A lunar research team wants to bring power and data from a sunlit lander into a permanently shadowed crater. It needs a lunar crater exploration rover: a small wheeled vehicle that lays the line behind it, drives down the wall, then parks as a charging point and 2.4 GHz relay for client rovers.

The shadowed stretch must use the team's two-conductor superconducting tape. How the line crosses sunlit ground is open. Abrasive dust, vacuum and deep cold apply throughout. Units are also driven in trials on Earth.

The maker is a small space-hardware workshop with general machine tools. It can call on the usual foundries, moulders, composite and sheet-metal firms, print bureaus, finishers and component suppliers.

| Need | Target or limit |
|---|---|
| Volume | 2 a year |
| Size, ready to drive | 600 long × 550 wide × 350 mm high |
| Mass | 35 kg |
| Lander supply | 100 V DC, 50 W at most |
| Sunlit run / shadowed run | 200 m / 60 m |
| Tape (supplied) | 4 × 0.3 mm, bend radius 10 mm or more, pull 10 N or less, 92 K or colder once parked |
| Power for a docked client | 25 W |
| Docking coupling (supplied) | 70 mm face; body 36 mm across, 22 mm deep; four M4 on a 50 mm circle |
| Slope, up and down, Earth trials | 45° |
| Speed | 4 m/min |
| Clearance under the body | 40 mm |
| Lost link | wheels stop and hold unaided |
| Handling knock at the tip of any mast or boom | 20 N |
| Build cost, without tape and coupling | US$80,000 |

## Design

**What the slope asks of the wheels**

I allow 30 kg for the rover. An Earth trial at 45° is the worst drive case, since the Moon pulls with a sixth of the force. The slope takes 30 × 9.81 × sin 45° = 208 N.

Four driven wheels are the obvious layout. At the wheel size I want, a second pair adds about 2 × (2.2 kg of wheel + 0.8 kg of drive) = 6 kg. That makes 36 kg, over the limit. So I use two large wheels on one axis at the rear and a fixed ski under the nose, and steer by the difference in wheel speed.

The wheels are 282 mm over the grousers. Each needs 208 × 0.141 / 2 = 14.7 N m. A 42 mm planetary gear motor with a 546:1 reduction gives 15 N m rated and 22 N m peak at 6 rpm, which is 5.3 m/min. Its spring-applied brake holds 0.1 × 546 = 55 N m before losses.

The wheel's mid-plane lies 192.5 mm from the centre plane, between two 20 × 37 × 9 bearings whose middles are 24 mm apart. Its weight therefore doesn't overhang them. The hard case is a cross slope with all 208 N on one wheel: 208 × 141 / 24 = 1.2 kN on a bearing, plus about 0.1 kN of radial load, within this size's static rating of about 3.6 kN. The hub runs over the nose of the bearing housing with a 1 mm gap, and behind that labyrinth sit a felt ring and a lip seal.

The cost limit settles how the wheel is made. Milled from solid, it would start as a 16 kg billet, and a casting pattern would serve four wheels a year. I weld it from laser-cut aluminium instead: a 6 mm rim rolled to a ring, eight honeycombed webs, 24 bent grousers and a turned hub. Tabs and tenons locate every piece, so the welding needs little fixturing.

**Two lines and a joint at the rim**

The tape conducts properly only when cold, so copper crosses the sunlit ground. I take 250 m of 1.1 mm coaxial cable with a 38 ohm loop. At 0.5 A it loses 19 V, and about 40 W arrive at 81 V.

Copper and tape have to meet at the rim and stay there. A connector left on the ground would need an anchor, so the copper spool becomes the anchor. It hangs under the belly between two steel holders and is dropped with them. A wave spring gives it about 42 N mm of drag. At the flange's 34 mm radius that resists rolling with 1.2 N, against at most 0.9 N in the tape.

Each holder hangs on a T-shaped key that a small gear motor turns by 90°. A burn wire would be lighter, but the release that flies could never be tried first. On Earth a key bears half of 2 kg plus an 11 N ejector, 21 N in all. Friction on that takes roughly 0.05 N m, and the motor gives 0.6.

Until the drop, a spring contact between the floor and the right holder bypasses the warm tape.

**Handling the tape**

A pack from 40 to 170 mm across holds π/4 × (170² − 40²) / 0.3 = 71 m. Standing upright on the deck at 201 mm, its 181 mm flanges would reach 382 mm, above the height limit. So the spool lies flat.

The rover and the spool never run exactly in step, so a sprung pulley between two fixed ones takes up the difference over 33 mm of travel. Two springs of 0.017 N/mm and the position sensor's 0.6 N keep the tape between 0.37 and 0.93 N. The pulleys have a 12.5 mm radius. A guide arm carries the tape 44 mm past the back of the wheels, and two fins on the deck, just inside the wheels, keep some of the thrown dust off the tape.

The controller lets the spool turn at up to 60 rpm. On the bare core that pays out 7.5 m/min, faster than the rover drives. The motor needs 0.93 N × 85 mm = 0.08 N m and has 0.1 through a 19:1 gearbox. With 100:1 it would have 0.5, but the surplus is a hazard: the 0.7 N m peak would pull 35 N on the bare core, and the brake would hold about 1 N m, or 12 N on a full pack. At 19:1 the peak is 0.14 N m, or 7 N on the bare core.

Once parked, the spool has to stay cold above a deck at about 220 K. It stands on a thin phenolic tube with 21.5 mm of free length, which leads about 0.04 W.

**A heavy box on purpose**

The body is a wedge of laser-cut 304 plate: a 5 mm floor, an 8 mm deck and 8 mm walls, tabbed and screwed with M4. The deck blank alone weighs 84,000 mm² × 8 mm × 7.9 g/cm³ = 5.3 kg, and aluminium would save about two thirds of that. But the weight sits ahead of the axle and holds the nose down against the drives, and stainless leads less heat to the tape. One metal throughout also shrinks evenly. Flat plates need no tooling, which suits two a year.

Nose-down at 45°, the ski takes about 200 N. If it jams on a stone at peak torque, the wheels push with 2 × 22 / 0.141 = 312 N. That bends the 20 mm post by 312 × 108 mm, or 43 MPa, against a yield of about 200 MPa. The ski and guide arm curve both ways, so they are printed in PA12. Shafts and bearing housings are turned, and gold-coated film wraps the body.

**Power, leads and stopping**

At rated torque the wheel motors draw 2 × 24 × 1.05 = 50 W and the rest of the rover 20 W. The converter gives 36 W at most, so a 108 Wh battery carries the difference.

Computer, modem, radio and control board sit in a folded steel box with 15 keyed sockets in its walls, so every lead to the box plugs in from outside. Both spools pass their current through bought slip rings. A relay cuts the wheels' supply when the link fails, and that closes the brakes.

**Putting it together**

Release motors and power modules go on the floor first, then the walls. Each wheel drive is built on the bench and slides in from the side, and comes out the same way. Box and battery follow. The deck is fitted out separately; its leads have 150 mm loops so they can be plugged in before it is lowered. Then come film, ski, arm, tape, copper spool and wheels. One hexagonal cap holds each wheel.

**Check against the brief**

- Size: met, 542 × 498 × 310 mm against 600 × 550 × 350; the slack lead loop behind the arm makes it about 552 long.
- Mass: met at the 30 kg design mass, against 35 kg; to be weighed.
- Supply: met by the rover alone, as the converter's input is limited to 0.5 A. A docked client draws from the same line past the converter, so the total then rests on the lander's own limit: to be tested. A full 0.5 A beside a 25 W client would make over 0.8 A, so the converter needs a lower limit while one is docked.
- Runs: met, 250 m and 71 m against 200 and 60, of which 65 m may be laid. The cable fills 80% of its winding space, so it must be wound in nested layers.
- Tape bend: met, 12 mm against 10 at the tightest place, the guide arm's lip, while the tape leaves at up to about 40° downward. A steeper pull right after the drop is to be tested.
- Tape pull: met in normal running at 0.93 N, and by estimate in a fault. If the wheels run on while the spool is braked, the tape drags it round. The brake holds 0.01 × 19 = 0.19 N m, or about 0.24 with the friction of the gears. That is 0.24 / 0.085 = 2.8 N on a full pack and 0.24 / 0.038 = 6.3 N with 60 m laid. Only the last 2 m would see more than 10 N, so the controller stops the wheels at 65 m. The brake's grip in the cold is to be tested.
- Tape at 92 K: to be tested. I estimate 0.09 W flowing in and 0.10 W radiated, a thin margin, for the spool alone. The tape on the pulleys would be warmer, as the tension housing is screwed straight to the deck: it needs insulating mounts and its own heat sum.
- Client power: about 29 W by estimate; to be tested.
- Coupling: met; the nose wall has a 36.4 mm bore and four M4 holes on a 50 mm circle.
- Slope: **missed**. The rated torque only just covers the slope and leaves rolling drag to the peak torque. The harder limit is that the centre of mass lies about 91 mm ahead of the axle and 152 mm up, so the nose lifts at atan(91/152) = 31°, and at about 29° after the drop. A tilt sensor stops the wheels when it finds the nose rising. Braked and nose-down, it slides from about 29° at a friction of 0.55. More nose weight would help the climb but unload the wheels. At 45° they also need a friction of 208 / 208 = 1.0, which no shift of weight gives. So in Earth trials a winch line from the top of the slope must be able to hold the full 208 N and keep the nose down. Each dust fin has two 6 mm eyes for it, 211 mm up: the front pair for the climb, the rear pair for the descent. A bridle of 4 mm cord with legs a metre long joins a pair to the line and passes clear of the tape spool. On the climb the line must always pull at least 208 × (152 − 91) / 211 = 60 N, and about 64 N after the drop. On the descent 208 N leaves 208 × (91 + 152 − 211) / 269 = 25 N on the ski, but 240 N would lift the nose, and after the drop about 225 N, so the wheels mustn't drive against the line. Before release the buyer must say whether climbing and descending with that help is enough.
- Speed: met at 5.3 m/min against 4.
- Clearance: met, 49 mm against 40, under the copper spool.
- Lost link: the relay and brakes provide it up to about 29° nose-down; to be tested. Steeper, the braked rover slides and needs the winch line, so that too is for the buyer.
- Knock: met. The mast tube sees 20 × 109 / 199 = 11 MPa of the laminate's roughly 100, and its aluminium foot about 28 MPa of 270. The guide arm sees about 4 MPa of PA12's 45 when knocked downward, and wire stays hold it sideways with about 50 N, or 100 MPa.
- Relay range: to be tested.
- Dust, vacuum and cold: not shown. Seals and dry-lubricated drives are drawn; the play of wheel bearings and key bushes in the cold must be worked out, and the drives and PA12 parts tried in cold, vacuum and dust.
- Cost: not costed; quotes and workshop hours must be summed against US$80,000 before release. Laser-cut plate, welded wheels, printed curved parts and catalogue drives serve it.

One more weak spot is the wheel key. At 22 N m it presses the aluminium hub with 2200 N on about 25 mm², or 88 MPa. Welding softens that hub to a yield of about 105 MPa, so the joint needs a torque test, and a second key if it fails.

design.py (build123d, millimetres) builds the pieces and their assembly, and ends with product, the parts list, where each made piece names the folder of its shop programs. Its other words: bodies: what moves as one, the first standing still; joins: how the copies of a body hold; joints: a tree, each at 0 in the pose drawn; stops: copies that meet at the end of a range; followers: pushed along until they touch; rolls: how it runs on the floor; springs: their two ends; cables: drawn only; order: each copy with the way it comes from, and how far; show: about six seconds of the product at work; along: threaded on before the wire is fixed; yearly: how many are made in a year; spec: the ratings, loads, sizes and flows of such a product; drives: what moves each axis; tolerances: datums, sizes and fits that matter, by piece. Part 1 of 4:

FILE: design.py
"""A tethered two-wheel lunar crater rover. x points to the rear, y to the rover's right, z up; the wheel axis lies over the origin."""
import math
import random
from collections import namedtuple
from functools import cache

from build123d import *


def sin(angle):
    return math.sin(math.radians(angle))


def cos(angle):
    return math.cos(math.radians(angle))


def ring(radius, count, start=0, centre=(0, 0)):
    """Points on a bolt circle."""
    return [(centre[0] + radius * cos(start + 360 * k / count), centre[1] + radius * sin(start + 360 * k / count)) for k in range(count)]


UP, DOWN, FORE, AFT, LEFT, RIGHT = (0, 0, 1), (0, 0, -1), (-1, 0, 0), (1, 0, 0), (0, -1, 0), (0, 1, 0)
SIDES = (-1, 1)  # left, right
PITCH = {2: 0.4, 2.5: 0.45, 3: 0.5, 4: 0.7, 5: 0.8, 8: 1.25}
CLEAR = {2: 2.4, 2.5: 2.9, 3: 3.4, 4: 4.5, 5: 5.5}
SUNK = 2.24  # ISO 10642 head over thread diameter
LEAD_IN = 0.5
DOWEL_GRIP, BOND_LINE = 0.02, 0.02  # undersize reamers for pressed dowels; play for retaining compound
WASHER_T, WASHERS = 0.5, {3: (3.2, 7), 4: (4.3, 9), 5: (5.3, 10)}  # DIN 137 wave washers, pressed flat

# ---------------------------------------------------------------- wheels
AXLE_Z = 141
WHEEL_OUT, WHEEL_W = 240, 95  # outer face from the centre plane; width
WHEEL_TURN = -5
RIM_R, RIM_T = 125, 6
SPOKES, SPOKE_T, SPOKE_KNEE, SPOKE_KNEE_R, WELD_GAP = 8, 6, 75, 30, 0.15
SPOKE_TENON, SPOKE_TENON_AT, TENON_HOLE, SPOKE_TAB, RIM_NOTCH_W = (4.5, 5), 11, (8, 5), (5.5, 6), 6.4  # for welding, a spoke sits in a hole of the hub and a notch of the rim
COMB_AF, COMB_PITCH, COMB_ROW, COMB_EDGE = 6, 8.6, 7.5, 7.5  # honeycomb in the spokes
TREAD_AF, TREAD_PITCH, TREAD_ROW, TREAD_CLUSTER = 10, 12.5, 10.9, 21  # clusters of five holes in the rim
GROUSERS, GROUSER_H, GROUSER_T, GROUSER_END_R = 24, 10, 2.5, 6
GROUSER_WAVE = [(-47.3, 0), (-32, 2), (-17, -4), (0, 3), (17, -4), (32, 2), (47.3, 0)]
GROUSER_TAB, GROUSER_TAB_AT, GROUSER_HOLE_D = (3.5, 6), 27, 4.4  # two tabs set each grouser, and are plug-welded flush inside the rim
HUB_D, HUB_W, HUB_DISH_D, HUB_DISH = 60, 45, 50, 1.5
CAP_AF, CAP_H, CAP_THREAD, CAP_STUD, CAP_RELIEF = 36, 10.5, 8, 14, (6.2, 3)
CAP_TAP = 17  # the shaft's thread for the cap's stud

# ---------------------------------------------------------------- wheel drive, in stations from the centre plane
WHEEL_BEARING, JOURNAL_GRIP, END_PLAY = (20, 37, 9), 0.01, 0.2  # 6904, on a k5 journal and in an H7 bore
MOTOR_FACE, WEB_END, INNER_BEARING, BOLT_FACE, OUTER_BEARING, HOUSING_END = 160.5, 167, 173, 185.5, 197, 217
SHAFT_START, COLLAR_END, SHAFT_END, COLLAR_D, GRINDING_RELIEF = 164, 218, 237.5, 25, (19.4, 1.5)
BARREL_D, HOUSING_D, REGISTER_L, SHOULDER_D, LABYRINTH_D, HOUSING_BOLTS_R, HOUSING_BOLTS_ANGLE = 43, 44, 1.5, 33, 46, 26, 42
SEAL, FELT_T, FELT_BORE = (25, 37, 7), 4, 23  # the felt is squeezed by 14%
HUB_KEY, HUB_KEY_AT, HUB_KEY_SEAT, HUB_KEYWAY = (6, 6, 16), 227.5, 3.5, 12.8  # DIN 6885 A
GEARBOX_D, GEARBOX_L, GEARBOX_BOSS_D, GEARBOX_BOLTS_R, GEARBOX_TAP = 42, 84.5, 28, 17.5, 10  # four stages; 4 x M4 on 35
MOTOR_D, MOTOR_L, BRAKE_L, ENCODER_L, PLUG_H = 32, 42, 12, 10, 19
OUTPUT_D, OUTPUT_L, OUTPUT_KEY, OUTPUT_KEY_L, OUTPUT_KEY_AT, OUTPUT_KEYWAY, OUTPUT_KEYWAY_L, OUTPUT_BORE_L = 12, 28, 4, 20, 15.5, 7.8, 24, 27
CIRCLIPS = {20: (1.2, 19, 4, 2.6), 12: (1, 11.5, 3.3, 1.8), 8: (0.8, 7.6, 3.2, 1.5)}  # DIN 471: thickness, groove, lug, back

# ---------------------------------------------------------------- chassis
NOSE_X, NOSE_W, TAPER, SIDE_Y, REAR_X = -338, 74, 23, 166, 33
FLOOR_Z, FLOOR_T, DECK_TOP, DECK_T, FOIL = 114, 5, 201, 8, 0.5
WALL_T, WALL_INSET, TAB_W, TAB_H, TAB_PLAY = 8, 2.5, 20, 4.5, 0.5
BAYS, POST_W, CHORD_H, BRACE_W, TRUSS_R = 6, 8, 12, 6, 3
FLANK_L, FLANK_START, NOSE_WALL_L, AXLE_WALL_FRONT, AXLE_TAB_W, HOUSING_NOTCH_W = 314, 9.5, 70, -36, 28, 43
FLOOR_TOP, DECK_Z = FLOOR_Z + FLOOR_T, DECK_TOP - DECK_T
WALL_H, MID_Z = DECK_Z - FLOOR_TOP, (FLOOR_Z + DECK_TOP) / 2
CORNER_X = NOSE_X + (SIDE_Y - NOSE_W / 2) * cos(TAPER) / sin(TAPER)
PLAN = [(NOSE_X, -NOSE_W / 2), (CORNER_X, -SIDE_Y), (REAR_X, -SIDE_Y), (REAR_X, SIDE_Y), (CORNER_X, SIDE_Y), (NOSE_X, NOSE_W / 2)]
WALL_MID, AXLE_FACE, NOSE_FACE = WALL_INSET + WALL_T / 2, SIDE_Y - WALL_INSET, NOSE_X + WALL_INSET
REAR_WALL_L = 2 * (AXLE_FACE - WALL_T) - 0.4
FIN_Y, FIN_T, FIN_H, FIN_FRONT, FIN_REAR, FIN_RAKE, FIN_CORNER_R, FIN_EDGE_R = 121, 12, 91, -162, 29, 40, 40, 10
FIN_SCREWS_X = (-62, -22, 12)
FIN_EYES, FIN_EYE = [(-122, 10), (20, 10)], (6, 9)  # for a winch line in trials: places; bore, countersink on both faces

# ---------------------------------------------------------------- nose: dock, lamp, ski
DOCK_D, DOCK_BASE, DOCK_PETAL_H, DOCK_FACE_D = 70, 6, 15, 40
DOCK_BODY_D, DOCK_BODY_L, DOCK_BOLTS_R = 36, 22, 25
LAMP_X, LAMP_W, LAMP_H, LAMP_L, WINDOW = -329, 48, 27, 32, (44, 23, 2)
LAMP_POCKET, LED_L, CAMERA_D, CAMERA_L, LAMP_LEAD_AT, LED_LEAD_Y, LAMP_SCREW_AT = (40, 19, 25), 11, 9, 11, 19, -13, (28.5, 16)
LAMP_Z, LEAD_BUSH = FLOOR_Z - LAMP_H / 2, (4.5, 11, 9)  # bore, outside, length; the plugs pass its hole, and it is then laid round both leads
POST_X, POST_D, POST_FOOT = -269, 20, 8
POST_FLANGE_D, POST_FLANGE_T, POST_SPIGOT_D, POST_BOLTS_R, POST_PIN_Z, SKI_BOSS_D, SKI_BOSS_TOP = 40, 6, 12, 15, 17, 36, 30
SKI_ROWS = [(0, -19, 44, 34), (3, -32, 54, 46), (9, -44, 60, 53), (20, -57, 63, 57), (38, -70, 64, 58), (53, -75, 64, 58), (66, -73, 64, 58)]  # height, tip, tail, width about the post
SKI_SHEER = [(-78, 64), (0, 30), (68, 13)]
SKI_WALL, SKI_SEAT_Y = 4, 16.5
SKI_KEEL = [(-22, 3), (42, 3), (54, 13), (0, 24), (-60, 42), (-65, 34), (-50, 16)]  # a rib inside the hull

# ---------------------------------------------------------------- tape spool
REEL_X, REEL_D, REEL_RIM_D, REEL_HUB_D, REEL_SPOKES, REEL_SPOKE_W, REEL_TURN, REEL_T = -182, 181, 150, 40, 8, 7, 29, 1.5
TAPE_Z, TAPE_W, TAPE_PACK_D, REEL_GAP, REEL_BOLTS_R = 212, 4, 170, 5, 9.5
REEL_Z = TAPE_Z - REEL_GAP / 2 - REEL_T
REEL_BEARING = (12, 24, 6)  # 6901
REEL_BEARING_Z, REEL_HOUSING_D, REEL_HOUSING_TOP, REEL_FLANGE_D, REEL_FLANGE_BOLTS_R = 189, 28, 203, 42, 17.5
REEL_HEAD_D, REEL_HEAD_T, REEL_PILOT_D, REEL_PILOT_TOP, REEL_COLLAR_D, REEL_SHAFT_Z, REEL_SET_Z = 26, 4, 12, 212, 15, 171.5, 176
INSULATOR_D, INSULATOR_BORE, INSULATOR_Z, INSULATOR_FREE, INSULATOR_RELIEF_D, INSULATOR_PINS_Z, INSULATOR_PIN = 8, 6.5, 181, (185.5, 207), 9, (183.2, 209.6), (2, 10)
REEL_RING_D, REEL_RING_Z, REEL_RING_FLANGE_T, REEL_ROTOR_D, REEL_ROTOR_Z, ROTOR_TAGS = 26, 178, 2.5, 17, 173.5, (1, 4, 2)
CORE_SLOT_W, SHAFT_SLOT, THERMOMETER, THERMOMETER_R = 4, (2.5, 2.5, 181.5), (4, 2, 1.3), 16  # the leads' slot in the shaft: width, radius of its floor, top
LEAD_SLEEVE = (2, 3, 3.5)  # bore, outside, length; where a lead enters a hollow shaft
STANDOFF_L, STANDOFF_AT, MOTOR_PLATE_W, MOTOR_PLATE_T = 22, 18, 46, 3
REEL_MOTOR = (16, 42, 7, 3, 11, 6.5, 2)  # diameter, length, boss, shaft, shaft length, bolt radius, bolts
REEL_BRAKE_L, REEL_BRAKE_HOLE_D = 9, 20  # the brake ends in a hole of the floor
MOTOR_PLATE_Z = DECK_Z - STANDOFF_L - MOTOR_PLATE_T

# ---------------------------------------------------------------- tension unit and guide arm
TENSION_Z, BLANKET_TOP, TENSION_H, TENSION_FLOOR, LID_T = DECK_TOP, DECK_TOP + FOIL, 16.5, 1.5, 2.5
TENSION_OUTLINE = [(-54, 120.5, 4), (-54, 44, 10), (-84, 32, 12), (-84, 10, 8), (-72, 4, 5), (-72, -21, 2), (12, -21, 4), (12, 32, 12), (-12, 45, 10), (-12, 120.5, 4)]
TENSION_ROOM = [(-51.5, 113.5, 3.5), (-51.5, 39, 8), (-74, 27, 8), (-74, 9, 4), (-68, 3, 3.5), (-68, 0, 0), (-78, 0, 0), (-78, -18, 0), (-60, -18, 6), (-40, -4, 6), (18, -4, 0), (18, 3, 0),
                (8, 3, 0), (8, 28, 8), (-14.5, 40, 8), (-14.5, 113.5, 3.5)]
LID_SCREWS = [(-46, 117), (-20, 117), (-79, 19), (-34, -14), (5, -13)]
PULLEY_D, PULLEY_FLANGE_D, PULLEY_GROOVE, PULLEY_W, PULLEY_BEARING, PULLEY_BOSS_D = 25, 28, 4.5, 6, (3, 8, 3), 6
SLIDE_X, DANCER_Y, DANCER_TRAVEL = -33, 79, (-17, 16)
ENTRY_PULLEY, EXIT_PULLEY, TENSION_SCREW = (SLIDE_X - PULLEY_D, 14), (SLIDE_X + PULLEY_D, PULLEY_D / 2), (SLIDE_X, 6)
ROD_D, ROD_L, ROD_Y, ROD_X, ROD_BLOCK, ROD_SCREW_X = 3, 90, 23, 6.5, (33, 8, 6), 12.3
CARRIAGE, STOP_RIB = (20, 20, 5), (6, 16)
FERRULE, FERRULE_SET_Y = (1.4, 5), 7.5  # the draw wire's end, clamped in the carriage
SPRING_WIRE, SPRING_D, SPRING_COILS, SPRING_FREE = 0.25, 4, 39, 58  # 0.017 N/mm each; with the sensor's 0.6 N, 0.4 to 0.9 N in the tape
ROD_Z = TENSION_Z + TENSION_FLOOR + ROD_BLOCK[2] / 2
ROD_BLOCKS_Y = (ROD_Y + ROD_BLOCK[1] / 2, ROD_Y + ROD_L - ROD_BLOCK[1] / 2)
SPRING_Y = ROD_Y + ROD_BLOCK[1]
SPRING_L = DANCER_Y - CARRIAGE[1] / 2 - SPRING_Y
PULLEY_SEAT = TAPE_Z - PULLEY_BEARING[2] / 2
SENSOR_Y, SENSOR_D, SENSOR_H, SENSOR_PLATE, SENSOR_PLATE_Y, SENSOR_EAR = 148, 27, 17, (38, 22, 4), -3, (15, -9.5)
SENSOR_LEAD, PLUG_HOLE_D, WIRE_SLEEVE = (6, -2), 11, (2, 3, 14)  # the sleeve shuts the wire in from sensor to housing
ARM_X, ARM_END, ARM_W, MOUTH_W, MOUTH_L, ARM_CHANNEL, ARM_EYE_X = 12.2, 185, 24, 57, 36, (6, 8), 148
ARM_SCREWS, ARM_SLEEVE, ARM_WASHER = [(x, y) for x in (17, 27.5) for y in (-7.5, 7.5)], (3.2, 5, 19), (3.2, 9, 0.8)
LIP_R, LIP_RISE, SPLICE_D, SPLICE_H, SPLICE_SLOT = 12, 3, 14, 7.5, (2, 4.6)  # the tape bends at 10 or more
STAY_POST, STAY_POST_D, STAY_POST_H, STAY_Z = (27, 88), 7, 12, 210
STAY_STUD, STAY_RELIEF, STAY_GROOVE = (4, 7), (3, 1.5), (5, 1.5)  # diameter, length

# ---------------------------------------------------------------- mast
MAST_AT, MAST_D, MAST_BORE, MAST_TOP, BEACON_D, BEACON_H = (-58, -66), 14, 10, 310, 15, 12
MAST_BASE_D, MAST_BASE_H, MAST_BOLTS_R, MAST_SPIGOT, MAST_PILOT, AERIAL_X, BEACON_LEAD_X, AERIAL_D, AERIAL_L = 28, 4, 10.5, 20, (12, 3), -2, 2.3, 3, 84

# ---------------------------------------------------------------- copper spool and its release
DRUM_X, DRUM_Z, DRUM_W, DRUM_FLANGE_D, DRUM_FLANGE_T, WINDING_D, WINDING_PITCH = -133, 83, 112, 68, 2, 63, 2.8  # the flanges stand two cable diameters over the winding
DRUM_WINDOWS, DRUM_WINDOW_R, DRUM_WINDOW_ANGLE = 6, (13, 29), 32
DRUM_CORE_D, DRUM_BOLTS_R, DRUM_AXLE_D, DRUM_AXLE_BORE, DRUM_AXLE_ENDS, DRUM_SPACER_D, DRUM_LEAD_Y, CORE_PIN = 24, 8.5, 8, 4, (-87.5, 102), 11, 40, (3, 20)
HOLDER_Y, HOLDER_T, HOLDER_R, HOLDER_FLANGE, HOLDER_NECK = 75, 6, 15, (46, 25, 5.5), (18, 14)
BUSH, BUSH_GRIP = (8, 10, 5.5, 15, 1), 0.04  # bore, outside, length, flange, flange thickness
# Dropped, the spool anchors the tape's 0.9 N. Its 42 N mm of drag hold 1.2 N against rolling, and 1.3 N (full) to 3.5 N (spent) through the copper tether;
# on the Moon, its 2.0 to 0.7 kg hold another 1.9 to 0.7 N against sliding.
DRAG_SPRING, DRAG_GAP, DRAG_SHIM = (9, 12), 3, (8.05, 14, 0.5)  # 20 N at 3.5 N/mm, so the gap needs no setting
BYPASS_AT, BYPASS_D, BYPASS_L, BYPASS_TIP_D, BYPASS_RECESS = (13, 5.5), 5, 10, 2.5, (3.2, 2)  # ahead and outboard of the right key; the live half lies recessed
DRUM_RING_D, DRUM_RING_L, DRUM_RING_COLLAR, DRUM_RING_BOLTS_R, DRUM_RING_GRIP = 26, 15, 6, 10.5, (5, 5, 8)  # the grip of its lead: diameter, length, place
RELEASE_Y, RELEASE_MOTOR, MOUNT_H = 90, (22, 40, 10, 4, 8, 8.5, 3), 10
KEY_L, KEY_W, KEY_T, KEY_RAMP, KEY_RAMP_ANGLE, KEY_PIN = 16, 7, 5, 1, 30, (2, 12)  # the ramp draws the holder home
KEY_BUSH, SPINDLE_END_D, SPINDLE_HEAD = (6, 8, 4, 12, 1), 5, (12, 7)  # the spindle's head bears the cradle on the bush, the motor only turns it
HOLDER_PIN_X, HOLDER_PIN, PIN_FUNNEL_D, SLOT_LEAD_IN = 17, (4, 8), 7, 1
EJECTOR_Y, EJECTOR, EJECTOR_PIN = 76.5, (4, 15), (1.5, 0.2)  # each keeps a holder tight on its key with 11 N, and pushes it 1.3 down, clear of the pins
HOLDER_GAP = 0.5  # under the floor: it takes up the plate's thickness and the paint, so that the key always turns
KEY_TOP = FLOOR_Z - HOLDER_GAP - HOLDER_FLANGE[2]
DROP = DRUM_Z - DRUM_FLANGE_D / 2
WELL, WELL_DEPTH, WELL_R = (37, 122), 4, 7  # the spool's top lies in this recess of the floor

# ---------------------------------------------------------------- electrics
BOX_X, BOX_W, BOX_L, BOX_H, BOX_T, BOX_BEND_R, BOX_CORNER_R, BOX_TAB, BOX_SPACER = -78, 86, 180, 60, 2, 2, 4, (72, 20, 3), 5
BOX_Z = FLOOR_TOP + BOX_SPACER
BOX_FLOOR = BOX_Z + BOX_T
BOX_FEET, COVER_FOOT_W, COVER_SCREW_Y = [(x, y) for x in (-28, 28) for y in (-103, 103)], 36, 103
BOARD, BOARD_Y, BOARD_STANDOFF = (72, 140, 1.6), 16, 25
BOARD_HOLES = [(x, y) for x in (-31, 31) for y in (-65, 65)]
BOARD_Z = BOX_FLOOR + BOARD_STANDOFF
SOCKET_X, SOCKET_H, HIGH_RUN, MID_RUN, LOW_RUN = 30, 6, 172, 147, 138
FRONT_SOCKETS = {"left release": -36, "supply": -21, "lamp": -7, "tape spool": 8, "thermometer": 23, "splitter": 37, "dock": 51, "right release": 66}  # on the board
REAR_SOCKETS = {"left wheel": -15, "right wheel": 15, "tension": 60}
END_SOCKETS = {"computer": (-92, -48), "beacon": (-62, -48), "heater": (-78, 80)}
FIRST_PORT, PORT_PITCH, LOW_PORTS = -60, 18, {"camera": -55, "modem": 30}  # in the box's walls; every lead is plugged in from outside
PANEL_SOCKET, PANEL_HOLE_D, PANEL_FLANGE, PANEL_NUT_T = (10, 6.5), 10.2, (12, 3), 2.5  # M8 sensor connector: its M10 x 0.75 body, and its hexagon
PLUG_D, PLUG_THREAD, PLUG_L, ELBOW = 10, (8, 5), 19, (12, 12, 8)  # the elbow: to its corner, from its corner, diameter
CLINCH_NUT = (4.2, 0.9, 6.3, 1.5)  # M3: shank and body
CLIP_X, CLIP_Y, CLIP_BORE, CLIP_W, CLIP_T, CLIP_REACH, CLIP_WASHER = -280, 42, 4, 10, 1.2, 10, (4.3, 9, 0.8)
MODULES = {"computer": ((56, 64, 18), -12), "modem": ((50, 44, 16), 62), "radio": ((56, 22, 16), -75)}  # case; y in the box. Their JST GH sockets face the gaps of 20 between them
BRICK, BRICK_X, BRICK_Y, CONTACTOR, CONTACTOR_X = (46, 37, 24), -186, 44, (36, 36, 46), -278  # their ears point to the sides
BATTERY, BATTERY_X, BATTERY_FOOT_W, BATTERY_BOLTS_X = (46, 92, 66), -231, 36, 13
EAR, EAR_T = 8, 2
EARTH_AT, LUG_RING, LUG_BARREL = (-157, 76), (4.3, 8, 0.75), (3.3, 6.2, 4.8)  # the barrel: diameter, start, length
HEATER, HEATER_Y = (48, 10, 0.4), 30

# ================================================================ holes
Drilled = namedtuple("Drilled", "at along d depth tap tap_depth countersink ream blind", defaults=(0, 0, 0, 0, False))


def plain(d, at, along, depth, blind=False):
    return Drilled(at, along, d, depth, blind=blind)


def clear(thread, at, along, depth):
    return Drilled(at, along, CLEAR[thread], depth)


def sunk(thread, at, along, depth):
    return Drilled(at, along, CLEAR[thread], depth, countersink=round(SUNK * thread, 2))


def tapped(thread, at, along, depth, blind=False):
    return Drilled(at, along, thread - PITCH[thread], depth + 3 * PITCH[thread] * blind, thread, depth, blind=blind)


def reamed(d, at, along, depth):
    return Drilled(at, along, d, depth, ream=d)


def drill(holes):
    """Cuts a table of holes into the part that is being built."""
    tools = []
    for hole in holes:
        mouth = hole.tap or hole.d
        side = [(hole.countersink / 2, 0), (mouth / 2, (hole.countersink - mouth) / 2)] if hole.countersink else [(mouth / 2, 0)]
        if hole.tap and hole.tap_depth < hole.depth:
            side += [(hole.tap / 2, hole.tap_depth), (hole.d / 2, hole.tap_depth), (hole.d / 2, hole.depth)]
        else:
            side += [(mouth / 2, hole.depth)]
        section = Face(Wire.make_polygon([(r, 0, z) for r, z in [(0, 0), *side, (0, hole.depth)]]))
        tools.append(Plane(hole.at, z_dir=hole.along).location * Solid.revolve(section, 360, Axis.Z))
    add(tools, mode=Mode.SUBTRACT)


def profile(*corners):
    """A turned contour as (radius, z), from corners (diameter, z) or (diameter, z, chamfer) in order of rising z. A chamfer on an end opens toward the other contour."""
    points = [(c[0] / 2, c[1]) for c in corners]
    out = []
    for k, corner in enumerate(corners):
        r, z = points[k]
        size = corner[2] if len(corner) > 2 else 0
        if not size:
            out.append((r, z))
        elif k == 0:
            out += [(r - size, z), (r, z + abs(size))]
        elif k == len(corners) - 1:
            out += [(r, z - abs(size)), (r - size, z)]
        else:
            out += [(r + size * (p[0] - r) / math.dist(p, (r, z)), z + size * (p[1] - z) / math.dist(p, (r, z))) for p in (points[k - 1], points[k + 1])]
    return out


def half_section(outside, bore=None):
    """The sketch that a turned piece is revolved from."""
    bore = bore or [(0, outside[0][1]), (0, outside[-1][1])]
    with BuildSketch(Plane.XZ) as section:
        Polygon(*outside, *bore[::-1], align=None)
    return section.sketch


def rounded_outline(corners):
    """A polygon from corners (x, y, radius)."""
    with BuildSketch() as outline:
        Polygon(*[c[:2] for c in corners], align=None)
        for x, y, radius in corners:
            if radius:
                fillet(outline.vertices().sort_by_distance((x, y, 0))[0], radius)
    return outline.sketch


def bent_strip(middle, thickness, radius):
    """The section of a strip that is bent along the middle line given, with that inside radius."""
    with BuildSketch() as section:
        with BuildLine() as line:
            FilletPolyline(*middle, radius=radius + thickness / 2)
        sides = [[edge.position_at(t) + Vector(-edge.tangent_at(t).Y, edge.tangent_at(t).X) * way * thickness / 2 for t in (0, 0.5, 1)] for edge in line.edges() for way in SIDES]
        edges = [Edge.make_line(a, c) if (b - (a + c) / 2).length < 1e-6 else Edge.make_three_point_arc(a, b, c) for a, b, c in sides]
        for end, before in ((middle[0], middle[1]), (middle[-1], middle[-2])):
            across = Vector(before[1] - end[1], end[0] - before[0]).normalized() * thickness / 2
            edges.append(Edge.make_line(Vector(end) - across, Vector(end) + across))
    return Face(Wire.combine(edges)[0])


BOTTOM = (Align.CENTER, Align.CENTER, Align.MIN)
TOP = (Align.CENTER, Align.CENTER, Align.MAX)

# ================================================================ wheel: a TIG weldment of hub, spokes, rim and grousers
TREAD_HOLES = [(360 * (k + 0.5) / SPOKES + panel * 180 / GROUSERS + math.degrees(round_ * TREAD_PITCH / 2 / (RIM_R + RIM_T / 2)), cluster * TREAD_CLUSTER + across * TREAD_ROW)
               for k in range(SPOKES) for panel in SIDES for cluster in SIDES for round_, across in ((0, 0), (-1, -1), (-1, 1), (1, -1), (1, 1))]  # angle, place across
GROUSER_HOLES = [(360 * (k + 0.5) / GROUSERS, way * GROUSER_TAB_AT) for k in range(GROUSERS) for way in SIDES]
SPOKE_END = math.sqrt(RIM_R**2 - (SPOKE_T / 2) ** 2) - WELD_GAP


def inside_rim(angle, across):
    return Plane(((RIM_R - 1) * cos(angle), (RIM_R - 1) * sin(angle), across), x_dir=UP, z_dir=(cos(angle), sin(angle), 0))


def make_rim():
    with BuildPart() as rim:
        Cylinder(RIM_R + RIM_T, WHEEL_W)
        Cylinder(RIM_R, WHEEL_W, mode=Mode.SUBTRACT)
        with BuildSketch(*[inside_rim(*hole) for hole in TREAD_HOLES]):
            RegularPolygon(TREAD_AF / 2, 6, major_radius=False)
        with BuildSketch(*[inside_rim(*hole) for hole in GROUSER_HOLES]):
            Circle(GROUSER_HOLE_D / 2)
        with BuildSketch(*[inside_rim(360 * k / SPOKES, -WHEEL_W / 2) for k in range(SPOKES)]):
            Rectangle(2 * SPOKE_TAB[1], RIM_NOTCH_W)
        extrude(amount=RIM_T + 2, mode=Mode.SUBTRACT)
    return rim.part


def make_spoke():
    flare = (WHEEL_W - HUB_W) / (SPOKE_END - SPOKE_KNEE)
    cells = [(HUB_D / 2 + COMB_EDGE - 1 + COMB_PITCH * (i + j % 2 / 2), COMB_EDGE + COMB_ROW * j) for i in range(12) for j in range(12)]
    cells = [(r, w) for r, w in cells if r < SPOKE_END - COMB_EDGE + 2 and w <= max(HUB_W - COMB_EDGE, HUB_W + flare * (r - SPOKE_KNEE) - COMB_EDGE * math.hypot(1, flare))]
    with BuildPart() as spoke:
        with BuildSketch():
            add(rounded_outline([(HUB_D / 2, 0, 0), (SPOKE_END, 0, 0), (SPOKE_END, WHEEL_W, 0), (SPOKE_END - 2, WHEEL_W, 0), (SPOKE_KNEE - 2, HUB_W, SPOKE_KNEE_R), (HUB_D / 2, HUB_W, 0)]))
            with Locations((HUB_D / 2, SPOKE_TENON_AT)):
                Rectangle(*SPOKE_TENON, align=(Align.MAX, Align.CENTER))
            with Locations((SPOKE_END, WHEEL_W)):
                Rectangle(*SPOKE_TAB, align=(Align.MIN, Align.MAX))
            with Locations(*cells):
                RegularPolygon(COMB_AF / 2, 6, major_radius=False, rotation=30, mode=Mode.SUBTRACT)
        extrude(amount=SPOKE_T)
    return spoke.part


def make_grouser():
    with BuildPart() as grouser:
        extrude(bent_strip(GROUSER_WAVE, GROUSER_T, GROUSER_T), GROUSER_H, dir=UP)
        top = grouser.edges().group_by(Axis.Z)[-1].sort_by(Axis.X)
        fillet([top[0], top[-1]], GROUSER_END_R)
        (x0, y0), (x1, y1) = GROUSER_WAVE[4:6]
        with Locations(*[Pos(way * GROUSER_TAB_AT, 0) * Rot(0, 0, way * math.degrees(math.atan2(y1 - y0, x1 - x0))) for way in SIDES]):
            Box(GROUSER_TAB[0], GROUSER_T, GROUSER_TAB[1], align=TOP)
    return grouser.part


HUB_IN = WHEEL_OUT - HUB_W
HUB_OUTSIDE = profile((HUB_D, HUB_IN), (HUB_D, WHEEL_OUT))
HUB_BORE = profile((LABYRINTH_D, HUB_IN, -LEAD_IN), (LABYRINTH_D, COLLAR_END), (WHEEL_BEARING[0], COLLAR_END, LEAD_IN), (WHEEL_BEARING[0], WHEEL_OUT - HUB_DISH, LEAD_IN),
                   (HUB_DISH_D, WHEEL_OUT - HUB_DISH), (HUB_DISH_D, WHEEL_OUT))
HUB_HOLES = [plain(TENON_HOLE[0], (HUB_D / 2 * x, HUB_D / 2 * y, WHEEL_OUT - SPOKE_TENON_AT), (-x, -y, 0), TENON_HOLE[1], blind=True) for x, y in ring(1, SPOKES)]


def make_hub():
    with BuildPart() as hub:
        revolve(half_section(HUB_OUTSIDE, HUB_BORE), Axis.Z)
        drill(HUB_HOLES)
        with Locations((0, 0, HUB_IN)):
            Box(HUB_KEYWAY, HUB_KEY[0], HUB_W, align=(Align.MIN, Align.CENTER, Align.MIN), mode=Mode.SUBTRACT)  # DIN 6885 keyway
    return hub.part


CAP_STEM = profile((CAP_THREAD, -CAP_STUD, 1), (CAP_THREAD, -CAP_RELIEF[1]), (CAP_RELIEF[0], -CAP_RELIEF[1]), (CAP_RELIEF[0], 0))  # M8 with its relief


def make_hub_cap():
    with BuildPart() as cap:
        with BuildSketch():
            RegularPolygon(CAP_AF / 2, 6, major_radius=False)
        extrude(amount=CAP_H)
        revolve(half_section(CAP_STEM), Axis.Z)
    return cap.part


# ================================================================ wheel drive
JOURNAL_D, HUB_SEAT_D = WHEEL_BEARING[0], WHEEL_BEARING[0] - 0.03
GROUND_D, COLLAR_START = JOURNAL_D + JOURNAL_GRIP, OUTER_BEARING + WHEEL_BEARING[2]
SHAFT_OUTSIDE = profile((GROUND_D, SHAFT_START, LEAD_IN), (GROUND_D, COLLAR_START - GRINDING_RELIEF[1]), (GRINDING_RELIEF[0], COLLAR_START - GRINDING_RELIEF[1]), (GRINDING_RELIEF[0], COLLAR_START),
                        (COLLAR_D, COLLAR_START, 0.3), (COLLAR_D, COLLAR_END, 0.8), (HUB_SEAT_D, COLLAR_END), (HUB_SEAT_D, SHAFT_END, LEAD_IN))
SHAFT_HOLES = [tapped(CAP_THREAD, (0, 0, SHAFT_END), DOWN, CAP_TAP, blind=True), plain(OUTPUT_D, (0, 0, SHAFT_START), UP, OUTPUT_BORE_L, blind=True)]
KEYWAY_RUN_OUT = plain(5, (GROUND_D / 2, 0, SHAFT_START + OUTPUT_KEYWAY_L), FORE, JOURNAL_D / 2, blind=True)


def circlip_groove(shaft_d, start):
    """Cuts the groove of a DIN 471 ring, from start upward."""
    thickness, groove, _, _ = CIRCLIPS[shaft_d]
    revolve(half_section(profile((shaft_d + 1, start), (shaft_d + 1, start + thickness + 0.1)), profile((groove, start), (groove, start + thickness + 0.1))), Axis.Z, mode=Mode.SUBTRACT)


SHAFT_GROOVE = INNER_BEARING - CIRCLIPS[JOURNAL_D][0] - 0.1


def make_wheel_shaft():
    with BuildPart() as shaft:
        revolve(half_section(SHAFT_OUTSIDE), Axis.Z)
        circlip_groove(JOURNAL_D, SHAFT_GROOVE)
        drill(SHAFT_HOLES)
        drill([KEYWAY_RUN_OUT])
        with Locations((0, 0, SHAFT_START)):
            Box(OUTPUT_KEYWAY, OUTPUT_KEY, OUTPUT_KEYWAY_L, align=(Align.MIN, Align.CENTER, Align.MIN), mode=Mode.SUBTRACT)  # for the gearbox's key
        with BuildSketch(Plane((JOURNAL_D / 2 - HUB_KEY_SEAT, 0, HUB_KEY_AT), x_dir=UP, z_dir=AFT)):
            SlotOverall(HUB_KEY[2], HUB_KEY[0])
        extrude(amount=HUB_KEY[1], mode=Mode.SUBTRACT)
    return shaft.part


HOUSING_BOLTS = [(x * HOUSING_BOLTS_R * cos(HOUSING_BOLTS_ANGLE), y * HOUSING_BOLTS_R * sin(HOUSING_BOLTS_ANGLE)) for x in SIDES for y in SIDES]
GEARBOX_BOLTS = ring(GEARBOX_BOLTS_R, 4)
MOTOR_FLANGE_OUTSIDE = profile((BARREL_D - 0.04, MOTOR_FACE, LEAD_IN), (BARREL_D - 0.04, AXLE_FACE), (HUB_D, AXLE_FACE, LEAD_IN), (HUB_D, INNER_BEARING, LEAD_IN))
MOTOR_FLANGE_BORE = profile((GEARBOX_BOSS_D, MOTOR_FACE, -LEAD_IN), (GEARBOX_BOSS_D, WEB_END), (HOUSING_D, WEB_END), (HOUSING_D, INNER_BEARING, -0.3))
MOTOR_FLANGE_HOLES = ([clear(4, (x, y, INNER_BEARING), DOWN, INNER_BEARING - AXLE_FACE) for x, y in HOUSING_BOLTS]
                      + [clear(4, (x, y, MOTOR_FACE), UP, WEB_END - MOTOR_FACE) for x, y in GEARBOX_BOLTS])


def make_motor_flange():
    with BuildPart() as flange:
        revolve(half_section(MOTOR_FLANGE_OUTSIDE, MOTOR_FLANGE_BORE), Axis.Z)
        drill(MOTOR_FLANGE_HOLES)
    return flange.part


HOUSING_START, SHOULDER_START = INNER_BEARING - REGISTER_L, INNER_BEARING + WHEEL_BEARING[2] + END_PLAY
HOUSING_OUTSIDE = profile((HOUSING_D - 0.04, HOUSING_START, 0.3), (HOUSING_D - 0.04, INNER_BEARING), (HUB_D, INNER_BEARING, LEAD_IN), (HUB_D, BOLT_FACE, LEAD_IN),
                          (HOUSING_D, BOLT_FACE), (HOUSING_D, HOUSING_END, LEAD_IN))
HOUSING_BORE = profile((WHEEL_BEARING[1], HOUSING_START, -LEAD_IN), (WHEEL_BEARING[1], SHOULDER_START), (SHOULDER_D, SHOULDER_START), (SHOULDER_D, OUTER_BEARING),
                       (WHEEL_BEARING[1], OUTER_BEARING), (WHEEL_BEARING[1], HOUSING_END, -LEAD_IN))
HOUSING_HOLES = [clear(4, (x, y, INNER_BEARING), UP, BOLT_FACE - INNER_BEARING) for x, y in HOUSING_BOLTS]


def make_bearing_housing():
    with BuildPart() as housing:
        revolve(half_section(HOUSING_OUTSIDE, HOUSING_BORE), Axis.Z)
        drill(HOUSING_HOLES)
    return housing.part


def make_felt_ring():
    with BuildPart() as felt:
        Cylinder(SEAL[1] / 2, FELT_T, align=BOTTOM)
        Cylinder(FELT_BORE / 2, FELT_T, align=BOTTOM, mode=Mode.SUBTRACT)
    return felt.part


def make_shaft_seal():
    bore, outside, width = SEAL
    with BuildPart() as seal:
        revolve(half_section(profile((outside, 0, 0.3), (outside, width)), profile((outside - 3, 0), (outside - 3, width - 1.5), (bore + 4, width - 1.5), (bore + 3, 1.5), (bore, 2), (bore + 2, width))), Axis.Z)
    return seal.part


def make_hub_key():
    with BuildPart() as key:
        with BuildSketch():
            SlotOverall(HUB_KEY[2], HUB_KEY[0])
        extrude(amount=HUB_KEY[1])
    return key.part


def make_wheel_gearbox():
    with BuildPart() as gearbox:
        Cylinder(GEARBOX_D / 2, GEARBOX_L, align=TOP)
        chamfer(gearbox.edges().filter_by(GeomType.CIRCLE), LEAD_IN)
        with BuildSketch(Plane.XY.offset(-10), Plane.XY.offset(6 - GEARBOX_L)):
            Circle(GEARBOX_D / 2)
            Circle(GEARBOX_D / 2 - 0.4, mode=Mode.SUBTRACT)
        extrude(amount=0.5, mode=Mode.SUBTRACT)  # joints of the ring gear
        Cylinder(GEARBOX_BOSS_D / 2 - 0.02, 2, align=BOTTOM)
        Hole(OUTPUT_D / 2 + 0.05, 16)
        with Locations(*GEARBOX_BOLTS):
            Hole(2, GEARBOX_TAP)
    return gearbox.part


def make_wheel_gearbox_output():
    with BuildPart() as output:
        revolve(half_section(profile((OUTPUT_D - 0.02, -16), (OUTPUT_D - 0.02, OUTPUT_L, LEAD_IN))), Axis.Z)
        with BuildSketch(Plane((OUTPUT_D / 2 - 2.5, 0, OUTPUT_KEY_AT), x_dir=UP, z_dir=AFT)):
            SlotOverall(OUTPUT_KEY_L, OUTPUT_KEY)
        extrude(amount=OUTPUT_KEY)
    return output.part


def make_wheel_motor():
    with BuildPart() as motor:
        Cylinder(MOTOR_D / 2, MOTOR_L, align=TOP)
        chamfer(motor.edges().sort_by(Axis.Z)[0], 1)
    return motor.part


def make_wheel_brake():
    with BuildPart() as brake:
        revolve(half_section(profile((MOTOR_D + 2, -BRAKE_L, LEAD_IN), (MOTOR_D + 2, -4), (MOTOR_D - 4, -4), (MOTOR_D - 4, -2.5), (MOTOR_D + 2, -2.5), (MOTOR_D + 2, 0))), Axis.Z)
    return brake.part


def make_wheel_encoder():
    with BuildPart() as encoder:
        Cylinder(MOTOR_D / 2 - 2, ENCODER_L, align=TOP)
        with Locations((0, 0, -ENCODER_L / 2)):
            Box(PLUG_H, 14, 7, align=(Align.MIN, Align.CENTER, Align.CENTER))  # keyed eight-way socket for motor, brake and encoder
    return encoder.part


# ================================================================ chassis: truss walls tabbed and screwed between floor and deck
Wall = namedtuple("Wall", "centre angle lower upper")
Fixing = namedtuple("Fixing", "screws tabs tab_w", defaults=(TAB_W,))  # along one edge of a wall


def truss_posts(length):
    return [(length - POST_W) * (k / BAYS - 0.5) for k in range(BAYS + 1)]


def flank_wall(side):
    run, posts = FLANK_START + FLANK_L / 2, truss_posts(FLANK_L)
    centre = (NOSE_X + run * cos(TAPER) + WALL_MID * sin(TAPER), side * (NOSE_W / 2 + run * sin(TAPER) - WALL_MID * cos(TAPER)))
    screws, tabs = [posts[k] for k in (1, 3, 4, 6)], [posts[2], posts[5]]
    return Wall(centre, side * TAPER, Fixing(screws, tabs), Fixing(screws[:-1], tabs))  # no screw lies under the tension sensor


FLANKS = [flank_wall(side) for side in SIDES]
AXLE_WALLS = [Wall((0, side * (SIDE_Y - WALL_MID)), 0, Fixing([-27, 25.5], [0], AXLE_TAB_W), Fixing([-5, 22], [-24])) for side in SIDES]
REAR_FIXING, NOSE_FIXING = Fixing([truss_posts(REAR_WALL_L)[k] for k in (1, 2, 4, 5)], [-125, 125]), Fixing([-22, 22], [0])
REAR_WALL = Wall((REAR_X - WALL_MID, 0), 90, REAR_FIXING, REAR_FIXING)
NOSE_WALL = Wall((NOSE_X + WALL_MID, 0), 90, NOSE_FIXING, NOSE_FIXING)
WALLS = [*FLANKS, *AXLE_WALLS, REAR_WALL, NOSE_WALL]


def along(wall, t):
    return (wall.centre[0] + t * cos(wall.angle), wall.centre[1] + t * sin(wall.angle))


FLOOR_SCREWS = [along(wall, t) for wall in WALLS for t in wall.lower.screws]
DECK_SCREWS = [along(wall, t) for wall in WALLS for t in wall.upper.screws]


def edge_holes(wall):
    return [tapped(4, (t, y, WALL_T / 2), way, 10, blind=True) for edge, y, way in ((wall.lower, 0, RIGHT), (wall.upper, WALL_H, LEFT)) for t in edge.screws]


def wall_blank(wall, start, end):
    with BuildSketch() as blank:
        with Locations((start, 0)):
            Rectangle(end - start, WALL_H, align=Align.MIN)
        for edge, y in ((wall.lower, 0), (wall.upper, WALL_H)):
            with Locations(*[(t, y) for t in edge.tabs]):
                Rectangle(edge.tab_w, 2 * TAB_H)
        chamfer(blank.vertices().group_by(Axis.Y)[0] + blank.vertices().group_by(Axis.Y)[-1], 1)
    return blank.sketch


def truss_windows(length):
    posts, low, high, windows = truss_posts(length), CHORD_H, WALL_H - CHORD_H, []
    for k in range(BAYS):
        a, b = posts[k] + POST_W / 2, posts[k + 1] - POST_W / 2
        a, b = (a, b) if k % 2 else (b, a)
        brace = BRACE_W / 2 * math.hypot(b - a, high - low)
        run, rise = brace / (high - low) * math.copysign(1, b - a), brace / abs(b - a)
        windows += [[(a + run, low), (b, low), (b, high - rise)], [(a, low + rise), (b - run, high), (a, high)]]
    return [rounded_outline([(x, y, TRUSS_R) for x, y in corners]) for corners in windows]


def make_truss(wall, length):
    with BuildPart() as truss:
        with BuildSketch():
            add(wall_blank(wall, -length / 2, length / 2))
            add(truss_windows(length), mode=Mode.SUBTRACT)
        extrude(amount=WALL_T)
        drill(edge_holes(wall))
    return truss.part


def make_flank():
    return make_truss(FLANKS[0], FLANK_L)


def make_rear_wall():
    return make_truss(REAR_WALL, REAR_WALL_L)


AXLE_UP = AXLE_Z - FLOOR_TOP
AXLE_WALL_HOLES = [tapped(4, (x, y + AXLE_UP, WALL_T), DOWN, WALL_T) for x, y in HOUSING_BOLTS] + edge_holes(AXLE_WALLS[0])


def make_axle_wall():
    with BuildPart() as wall:
        with BuildSketch():
            add(wall_blank(AXLE_WALLS[0], AXLE_WALL_FRONT, REAR_X - WALL_INSET))
            with Locations((0, AXLE_UP)):
                Circle(BARREL_D / 2, mode=Mode.SUBTRACT)
        extrude(amount=WALL_T)
        drill(AXLE_WALL_HOLES)
    return wall.part


DOCK_UP, DOCK_BOLTS = MID_Z - FLOOR_TOP, ring(DOCK_BOLTS_R, 4, 45)
NOSE_WALL_HOLES = [clear(4, (x, y + DOCK_UP, WALL_T), DOWN, WALL_T) for x, y in DOCK_BOLTS] + edge_holes(NOSE_WALL)


def make_nose_wall():
    with BuildPart() as wall:
        with BuildSketch():
            add(wall_blank(NOSE_WALL, -NOSE_WALL_L / 2, NOSE_WALL_L / 2))
            with Locations((0, DOCK_UP)):
                Circle(DOCK_BODY_D / 2 + 0.2, mode=Mode.SUBTRACT)
        extrude(amount=WALL_T)
        drill(NOSE_WALL_HOLES)
    return wall.part


def chassis_plate(edges):
    """With slots for the tabs of those edges, one of each wall."""
    with BuildSketch() as plate:
        Polygon(*PLAN, align=None)
        for wall, edge in zip(WALLS, edges):
            with Locations(*[along(wall, t) for t in edge.tabs]):
                Rectangle(edge.tab_w + TAB_PLAY, WALL_T + TAB_PLAY, rotation=wall.angle, mode=Mode.SUBTRACT)
    return plate.sketch


def ears(size, centre=(0, 0), angle=0):
    """The two screws of a module with an ear at each end."""
    return ring((size[0] + EAR) / 2, 2, angle, centre)


RELEASES = [(DRUM_X, side * RELEASE_Y) for side in SIDES]
RELEASE_BOLTS = [p for at in RELEASES for p in ring(RELEASE_MOTOR[5], RELEASE_MOTOR[6], 90, at)]
KEYING_PIN = (DRUM_X + BYPASS_AT[0], -RELEASE_Y - BYPASS_AT[1])  # enters the left holder's empty contact hole; turned round, the cradle stops on it with its bypass target
HOLDER_PINS = [(x + way * HOLDER_PIN_X, y) for x, y in RELEASES for way in SIDES] + [KEYING_PIN]
EJECTORS = [(DRUM_X, side * EJECTOR_Y) for side in SIDES]
BYPASS = (DRUM_X - BYPASS_AT[0], RELEASE_Y + BYPASS_AT[1])
CLIP_BOLTS = [(CLIP_X + CLIP_REACH * sin(TAPER), side * (CLIP_Y - CLIP_REACH * cos(TAPER))) for side in SIDES]
POST_BOLTS = ring(POST_BOLTS_R, 4, 45)
LAMP_BOLTS = [(LAMP_X + LAMP_SCREW_AT[0], side * LAMP_SCREW_AT[1]) for side in SIDES]
BRICK_BOLTS = [p for side in SIDES for p in ears(BRICK, (BRICK_X, side * BRICK_Y), 90)] + ears(CONTACTOR, (CONTACTOR_X, 0), 90)
BATTERY_FEET = [(way * BATTERY_BOLTS_X, side * (BATTERY[1] + EAR) / 2) for way in SIDES for side in SIDES]
BATTERY_BOLTS = [(BATTERY_X + x, y) for x, y in BATTERY_FEET]
BOX_BOLTS = [(BOX_X + x, y) for x, y in BOX_FEET]
FLOOR_HOLES = ([sunk(4, (x, y, 0), UP, FLOOR_T) for x, y in FLOOR_SCREWS] + [sunk(2, (x, y, 0), UP, FLOOR_T) for x, y in RELEASE_BOLTS]
               + [reamed(HOLDER_PIN[0] - DOWEL_GRIP, (x, y, 0), UP, FLOOR_T) for x, y in HOLDER_PINS] + [reamed(KEY_BUSH[1], (x, y, 0), UP, FLOOR_T) for x, y in RELEASES]
               + [sunk(4, (POST_X + x, y, FLOOR_T), DOWN, FLOOR_T) for x, y in POST_BOLTS] + [reamed(POST_SPIGOT_D, (POST_X, 0, 0), UP, FLOOR_T)]
               + [sunk(3, (x, y, FLOOR_T), DOWN, FLOOR_T) for x, y in LAMP_BOLTS] + [plain(LEAD_BUSH[1], (LAMP_X + LAMP_LEAD_AT, 0, FLOOR_T), DOWN, FLOOR_T)]
               + [tapped(3, (x, y, FLOOR_T), DOWN, FLOOR_T) for x, y in BRICK_BOLTS + BATTERY_BOLTS + BOX_BOLTS] + [tapped(4, (x, y, FLOOR_T), DOWN, FLOOR_T) for x, y in CLIP_BOLTS + EJECTORS + [EARTH_AT]]
               + [plain(BYPASS_D + 0.1, (*BYPASS, FLOOR_T), DOWN, FLOOR_T)])


def axle_notches():
    """Room for the motor flanges, which reach below the floor's top."""
    with BuildSketch() as notches:
        with Locations(*[(0, side * (AXLE_FACE - TAB_PLAY + WALL_T / 2)) for side in SIDES]):
            Rectangle(HOUSING_NOTCH_W, WALL_T)
    return notches.sketch


def make_floor():
    with BuildPart() as floor:
        with BuildSketch():
            add(chassis_plate([wall.lower for wall in WALLS]))
            add(axle_notches(), mode=Mode.SUBTRACT)
            with Locations((REEL_X, 0)):
                Circle(REEL_BRAKE_HOLE_D / 2, mode=Mode.SUBTRACT)
        extrude(amount=FLOOR_T)
        with BuildSketch(Plane((DRUM_X, 0, 0))):
            RectangleRounded(*WELL, WELL_R)
        extrude(amount=WELL_DEPTH, mode=Mode.SUBTRACT)
        drill(FLOOR_HOLES)
    return floor.part


FIN_BOLTS = [(x, side * (FIN_Y + FIN_T / 2)) for side in SIDES for x in FIN_SCREWS_X]
REEL_FLANGE_BOLTS = ring(REEL_FLANGE_BOLTS_R, 4, 0)
STANDOFFS = [(x * STANDOFF_AT, y * STANDOFF_AT) for x in SIDES for y in SIDES]
ROD_BOLTS = [(SLIDE_X + way * ROD_SCREW_X, y) for y in ROD_BLOCKS_Y for way in SIDES]
SENSOR_BOLTS = [(SLIDE_X + way * SENSOR_EAR[0], SENSOR_Y + SENSOR_EAR[1]) for way in SIDES]
SENSOR_LEAD_AT = (SLIDE_X + SENSOR_LEAD[0], SENSOR_Y + SENSOR_LEAD[1])

STAY_POSTS = [(STAY_POST[0], side * STAY_POST[1]) for side in SIDES]
MAST_BOLTS = ring(MAST_BOLTS_R, 3, 90)
DECK_TOP_BOLTS = ROD_BOLTS + [TENSION_SCREW] + SENSOR_BOLTS + ARM_SCREWS + [(MAST_AT[0] + x, MAST_AT[1] + y) for x, y in MAST_BOLTS]
DECK_HOLES = ([sunk(4, (x, y, DECK_T), DOWN, DECK_T) for x, y in DECK_SCREWS] + [clear(4, (x, y, 0), UP, DECK_T) for x, y in FIN_BOLTS]
              + [tapped(3, (REEL_X + x, y, 0), UP, DECK_T) for x, y in REEL_FLANGE_BOLTS + STANDOFFS] + [tapped(3, (x, y, DECK_T), DOWN, DECK_T) for x, y in DECK_TOP_BOLTS]
              + [tapped(4, (x, y, DECK_T), DOWN, DECK_T) for x, y in STAY_POSTS] + [plain(MAST_PILOT[0], (*MAST_AT, DECK_T), DOWN, DECK_T), plain(PLUG_HOLE_D, (*SENSOR_LEAD_AT, DECK_T), DOWN, DECK_T)])


def make_deck():
    with BuildPart() as deck:
        with BuildSketch():
            add(chassis_plate([wall.upper for wall in WALLS]))
            with Locations((REEL_X, 0)):
                Circle(REEL_HOUSING_D / 2 + 0.15, mode=Mode.SUBTRACT)
        extrude(amount=DECK_T)
        drill(DECK_HOLES)
    return deck.part


# ================================================================ foil blanket: gold-coated film, crinkled where it spans free, taped on by its flat hems
BLANKET_L, BLANKET_H = 2 * SIDE_Y, DECK_TOP - FLOOR_Z
CREASE, CREASE_H, HEM = (13, 6.5), 2, 5


def creases(start, end, width, lies_flat=lambda x, y: False):
    """Rows of points on a crinkled film that runs along x."""
    chance, columns, rows = random.Random(1), round((end - start - 2 * HEM) / CREASE[0]), round((width - 2 * HEM) / CREASE[1])
    xs = [start, *[start + HEM + (end - start - 2 * HEM) * i / columns for i in range(columns + 1)], end]
    ys = [-width / 2, *[(width - 2 * HEM) * (j / rows - 0.5) for j in range(rows + 1)], width / 2]

    def point(i, j):
        if not (1 < i < columns + 1 and 1 < j < rows + 1) or lies_flat(xs[i], ys[j]):
            return Vector(xs[i], ys[j])
        ridge = 0.5 * ((i + j) % 3 == 0)
        return Vector(xs[i] + CREASE[0] * chance.uniform(-0.25, 0.25), ys[j] + CREASE[1] * chance.uniform(-0.25, 0.25), CREASE_H * chance.uniform(ridge, ridge + 0.5))
    return [[point(i, j) for i in range(len(xs))] for j in range(len(ys))]


def film(rows, thickness):
    """A skin of flat facets through those points."""
    facets, lift = [], Vector(0, 0, thickness)
    for low, high in zip(rows, rows[1:]):
        for a, b, c, d in zip(low, low[1:], high[1:], high):
            facets += [(a, b, c), (a, c, d)] if abs(a.Z - c.Z) < abs(b.Z - d.Z) else [(a, b, d), (b, c, d)]
    edge = rows[0] + [row[-1] for row in rows[1:]] + rows[-1][-2::-1] + [row[0] for row in rows[-2:0:-1]]
    facets += [[p + lift for p in facet] for facet in facets] + [(a, b, b + lift, a + lift) for a, b in zip(edge, edge[1:] + edge[:1])]
    return Solid(Shell([Face(Wire.make_polygon(facet)) for facet in facets])).fix().clean()


def blanket_plan():
    with BuildSketch() as plan:
        Polygon(*PLAN, align=None)
        offset(amount=FOIL, kind=Kind.INTERSECTION)
    return plan.sketch


def under_a_fitting(x, y):
    """Where the deck's blanket lies flat: along the flanks, and under what is screwed to the deck."""
    def near(x0, x1, y0, y1):
        return x0 - 1.3 * CREASE[0] < x < x1 + 1.3 * CREASE[0] and y0 - 1.3 * CREASE[1] < y < y1 + 1.3 * CREASE[1]
    rounds = [((REEL_X, 0), REEL_HOUSING_D), (MAST_AT, MAST_BASE_D), *[(place, STAY_POST_D) for place in STAY_POSTS]]
    return (abs(y) > min(FIN_Y, NOSE_W / 2 + (x - NOSE_X) * sin(TAPER) / cos(TAPER) - HEM) - 1.5 * CREASE[1] or any(near(cx - d / 2, cx + d / 2, cy - d / 2, cy + d / 2) for (cx, cy), d in rounds)
            or near(TENSION_OUTLINE[2][0], REAR_X, TENSION_OUTLINE[5][1], TENSION_OUTLINE[8][1]) or near(TENSION_OUTLINE[0][0], TENSION_OUTLINE[-1][0], 0, FIN_Y))


def deck_creases():
    return creases(NOSE_X - FOIL, REAR_X + FOIL, 2 * (SIDE_Y + FOIL), under_a_fitting)


def deck_blanket_outline():
    housing, sensor = offset(rounded_outline(TENSION_OUTLINE), 0.6), Pos(SLIDE_X, SENSOR_Y) * sensor_plan(0.6)
    with BuildSketch() as outline:
        add(blanket_plan())
        add([housing, sensor], mode=Mode.SUBTRACT)
        with Locations(*[((FIN_FRONT + FIN_REAR) / 2, side * (FIN_Y + FIN_T / 2)) for side in SIDES]):
            RectangleRounded(FIN_REAR - FIN_FRONT + 1.6, FIN_T + 1.6, 2, mode=Mode.SUBTRACT)
        for places, d in (([(REEL_X, 0)], REEL_HOUSING_D + 1), ([MAST_AT], MAST_BASE_D + 1), (STAY_POSTS, STAY_POST_D + 1), (ARM_SCREWS, ARM_SLEEVE[1] + 0.6)):
            with Locations(*places):
                Circle(d / 2, mode=Mode.SUBTRACT)
    return outline.sketch


def make_deck_blanket():
    with BuildPart() as blanket:
        add(film(deck_creases(), FOIL))
        extrude(deck_blanket_outline(), 2 * CREASE_H, both=True, mode=Mode.INTERSECT)
    return blanket.part


def make_belly_blanket():
    with BuildPart() as blanket:
        with BuildSketch():
            add(blanket_plan())
            with Locations((LAMP_X + LAMP_L / 2, 0)):
                Rectangle(LAMP_L + 1, LAMP_W + 1, mode=Mode.SUBTRACT)
            with Locations((POST_X, 0)):
                Circle(POST_FLANGE_D / 2 + 0.5, mode=Mode.SUBTRACT)
            with Locations(*[(DRUM_X, side * (HOLDER_Y + HOLDER_FLANGE[1] / 2)) for side in SIDES]):
                Rectangle(HOLDER_FLANGE[0] + 2, HOLDER_FLANGE[1] + 2, mode=Mode.SUBTRACT)
            with Locations((DRUM_X, 0)):
                RectangleRounded(*WELL, WELL_R, mode=Mode.SUBTRACT)
            add(axle_notches(), mode=Mode.SUBTRACT)
        extrude(amount=FOIL)
    return blanket.part


def wall_creases():
    return creases(-BLANKET_L / 2, BLANKET_L / 2, BLANKET_H)


def make_wall_blanket():
    with BuildPart() as blanket:
        add(film(wall_creases(), FOIL))
    return blanket.part


SIDE_BLANKET_L, AXLE_BLANKET_BORE, AXLE_BLANKET_L = REAR_X - CORNER_X, HUB_D + 0.1, HUB_IN - 2 - SIDE_Y - FOIL


def side_creases():
    return creases(-SIDE_BLANKET_L / 2, SIDE_BLANKET_L / 2, BLANKET_H, lambda x, y: math.hypot(x, y + MID_Z - AXLE_Z) < HUB_D / 2 + CREASE[1])


def side_blanket_outline():
    with BuildSketch() as outline:
        Rectangle(SIDE_BLANKET_L, BLANKET_H)
        with Locations((0, AXLE_Z - MID_Z)):
            Circle(HUB_D / 2 + 1.2, mode=Mode.SUBTRACT)
    return outline.sketch


def make_side_blanket():
    with BuildPart() as blanket:
        add(film(side_creases(), FOIL))
        extrude(side_blanket_outline(), 2 * CREASE_H, both=True, mode=Mode.INTERSECT)
    return blanket.part


def make_axle_blanket():
    """A cuff round the drive's flange and screws, up to the hub."""
    with BuildPart() as blanket:
        Cylinder(AXLE_BLANKET_BORE / 2 + FOIL, AXLE_BLANKET_L)
        Hole(AXLE_BLANKET_BORE / 2)
    return blanket.part


def make_nose_blanket():
    with BuildPart() as blanket:
        with BuildSketch():
            Rectangle(NOSE_W, BLANKET_H)
            Circle(DOCK_D / 2 + 0.3, mode=Mode.SUBTRACT)
        extrude(amount=FOIL)
    return blanket.part


# ================================================================ dust fins
FIN_OUTLINE = [(FIN_FRONT, 0, 0), (FIN_REAR, 0, 0), (FIN_REAR, FIN_H, 0), (FIN_FRONT + FIN_H * cos(FIN_RAKE) / sin(FIN_RAKE), FIN_H, FIN_CORNER_R)]


def fin_holes(side):
    holes = [tapped(4, (x, 0, -side * FIN_T / 2), RIGHT, 10, blind=True) for x in FIN_SCREWS_X]
    holes += [plain(FIN_EYE[0], (x, y, (way - side) * FIN_T / 2), (0, 0, -way), FIN_T / 2)._replace(countersink=FIN_EYE[1]) for x, y in FIN_EYES for way in SIDES]
    return holes + [plain(WIRE_SLEEVE[1] + 0.1, (SLIDE_X, ROD_Z - DECK_TOP, -FIN_T), UP, FIN_T)] * (side > 0)  # the draw wire passes the right one


def fin_blade():
    with BuildPart() as blade:
        extrude(rounded_outline(FIN_OUTLINE), FIN_T, dir=UP)
        fillet([e for e in blade.faces().sort_by(Axis.Z)[-1].edges() if e.center().Y > 1 and e.center().X < FIN_REAR - 1], FIN_EDGE_R)
    return blade.part
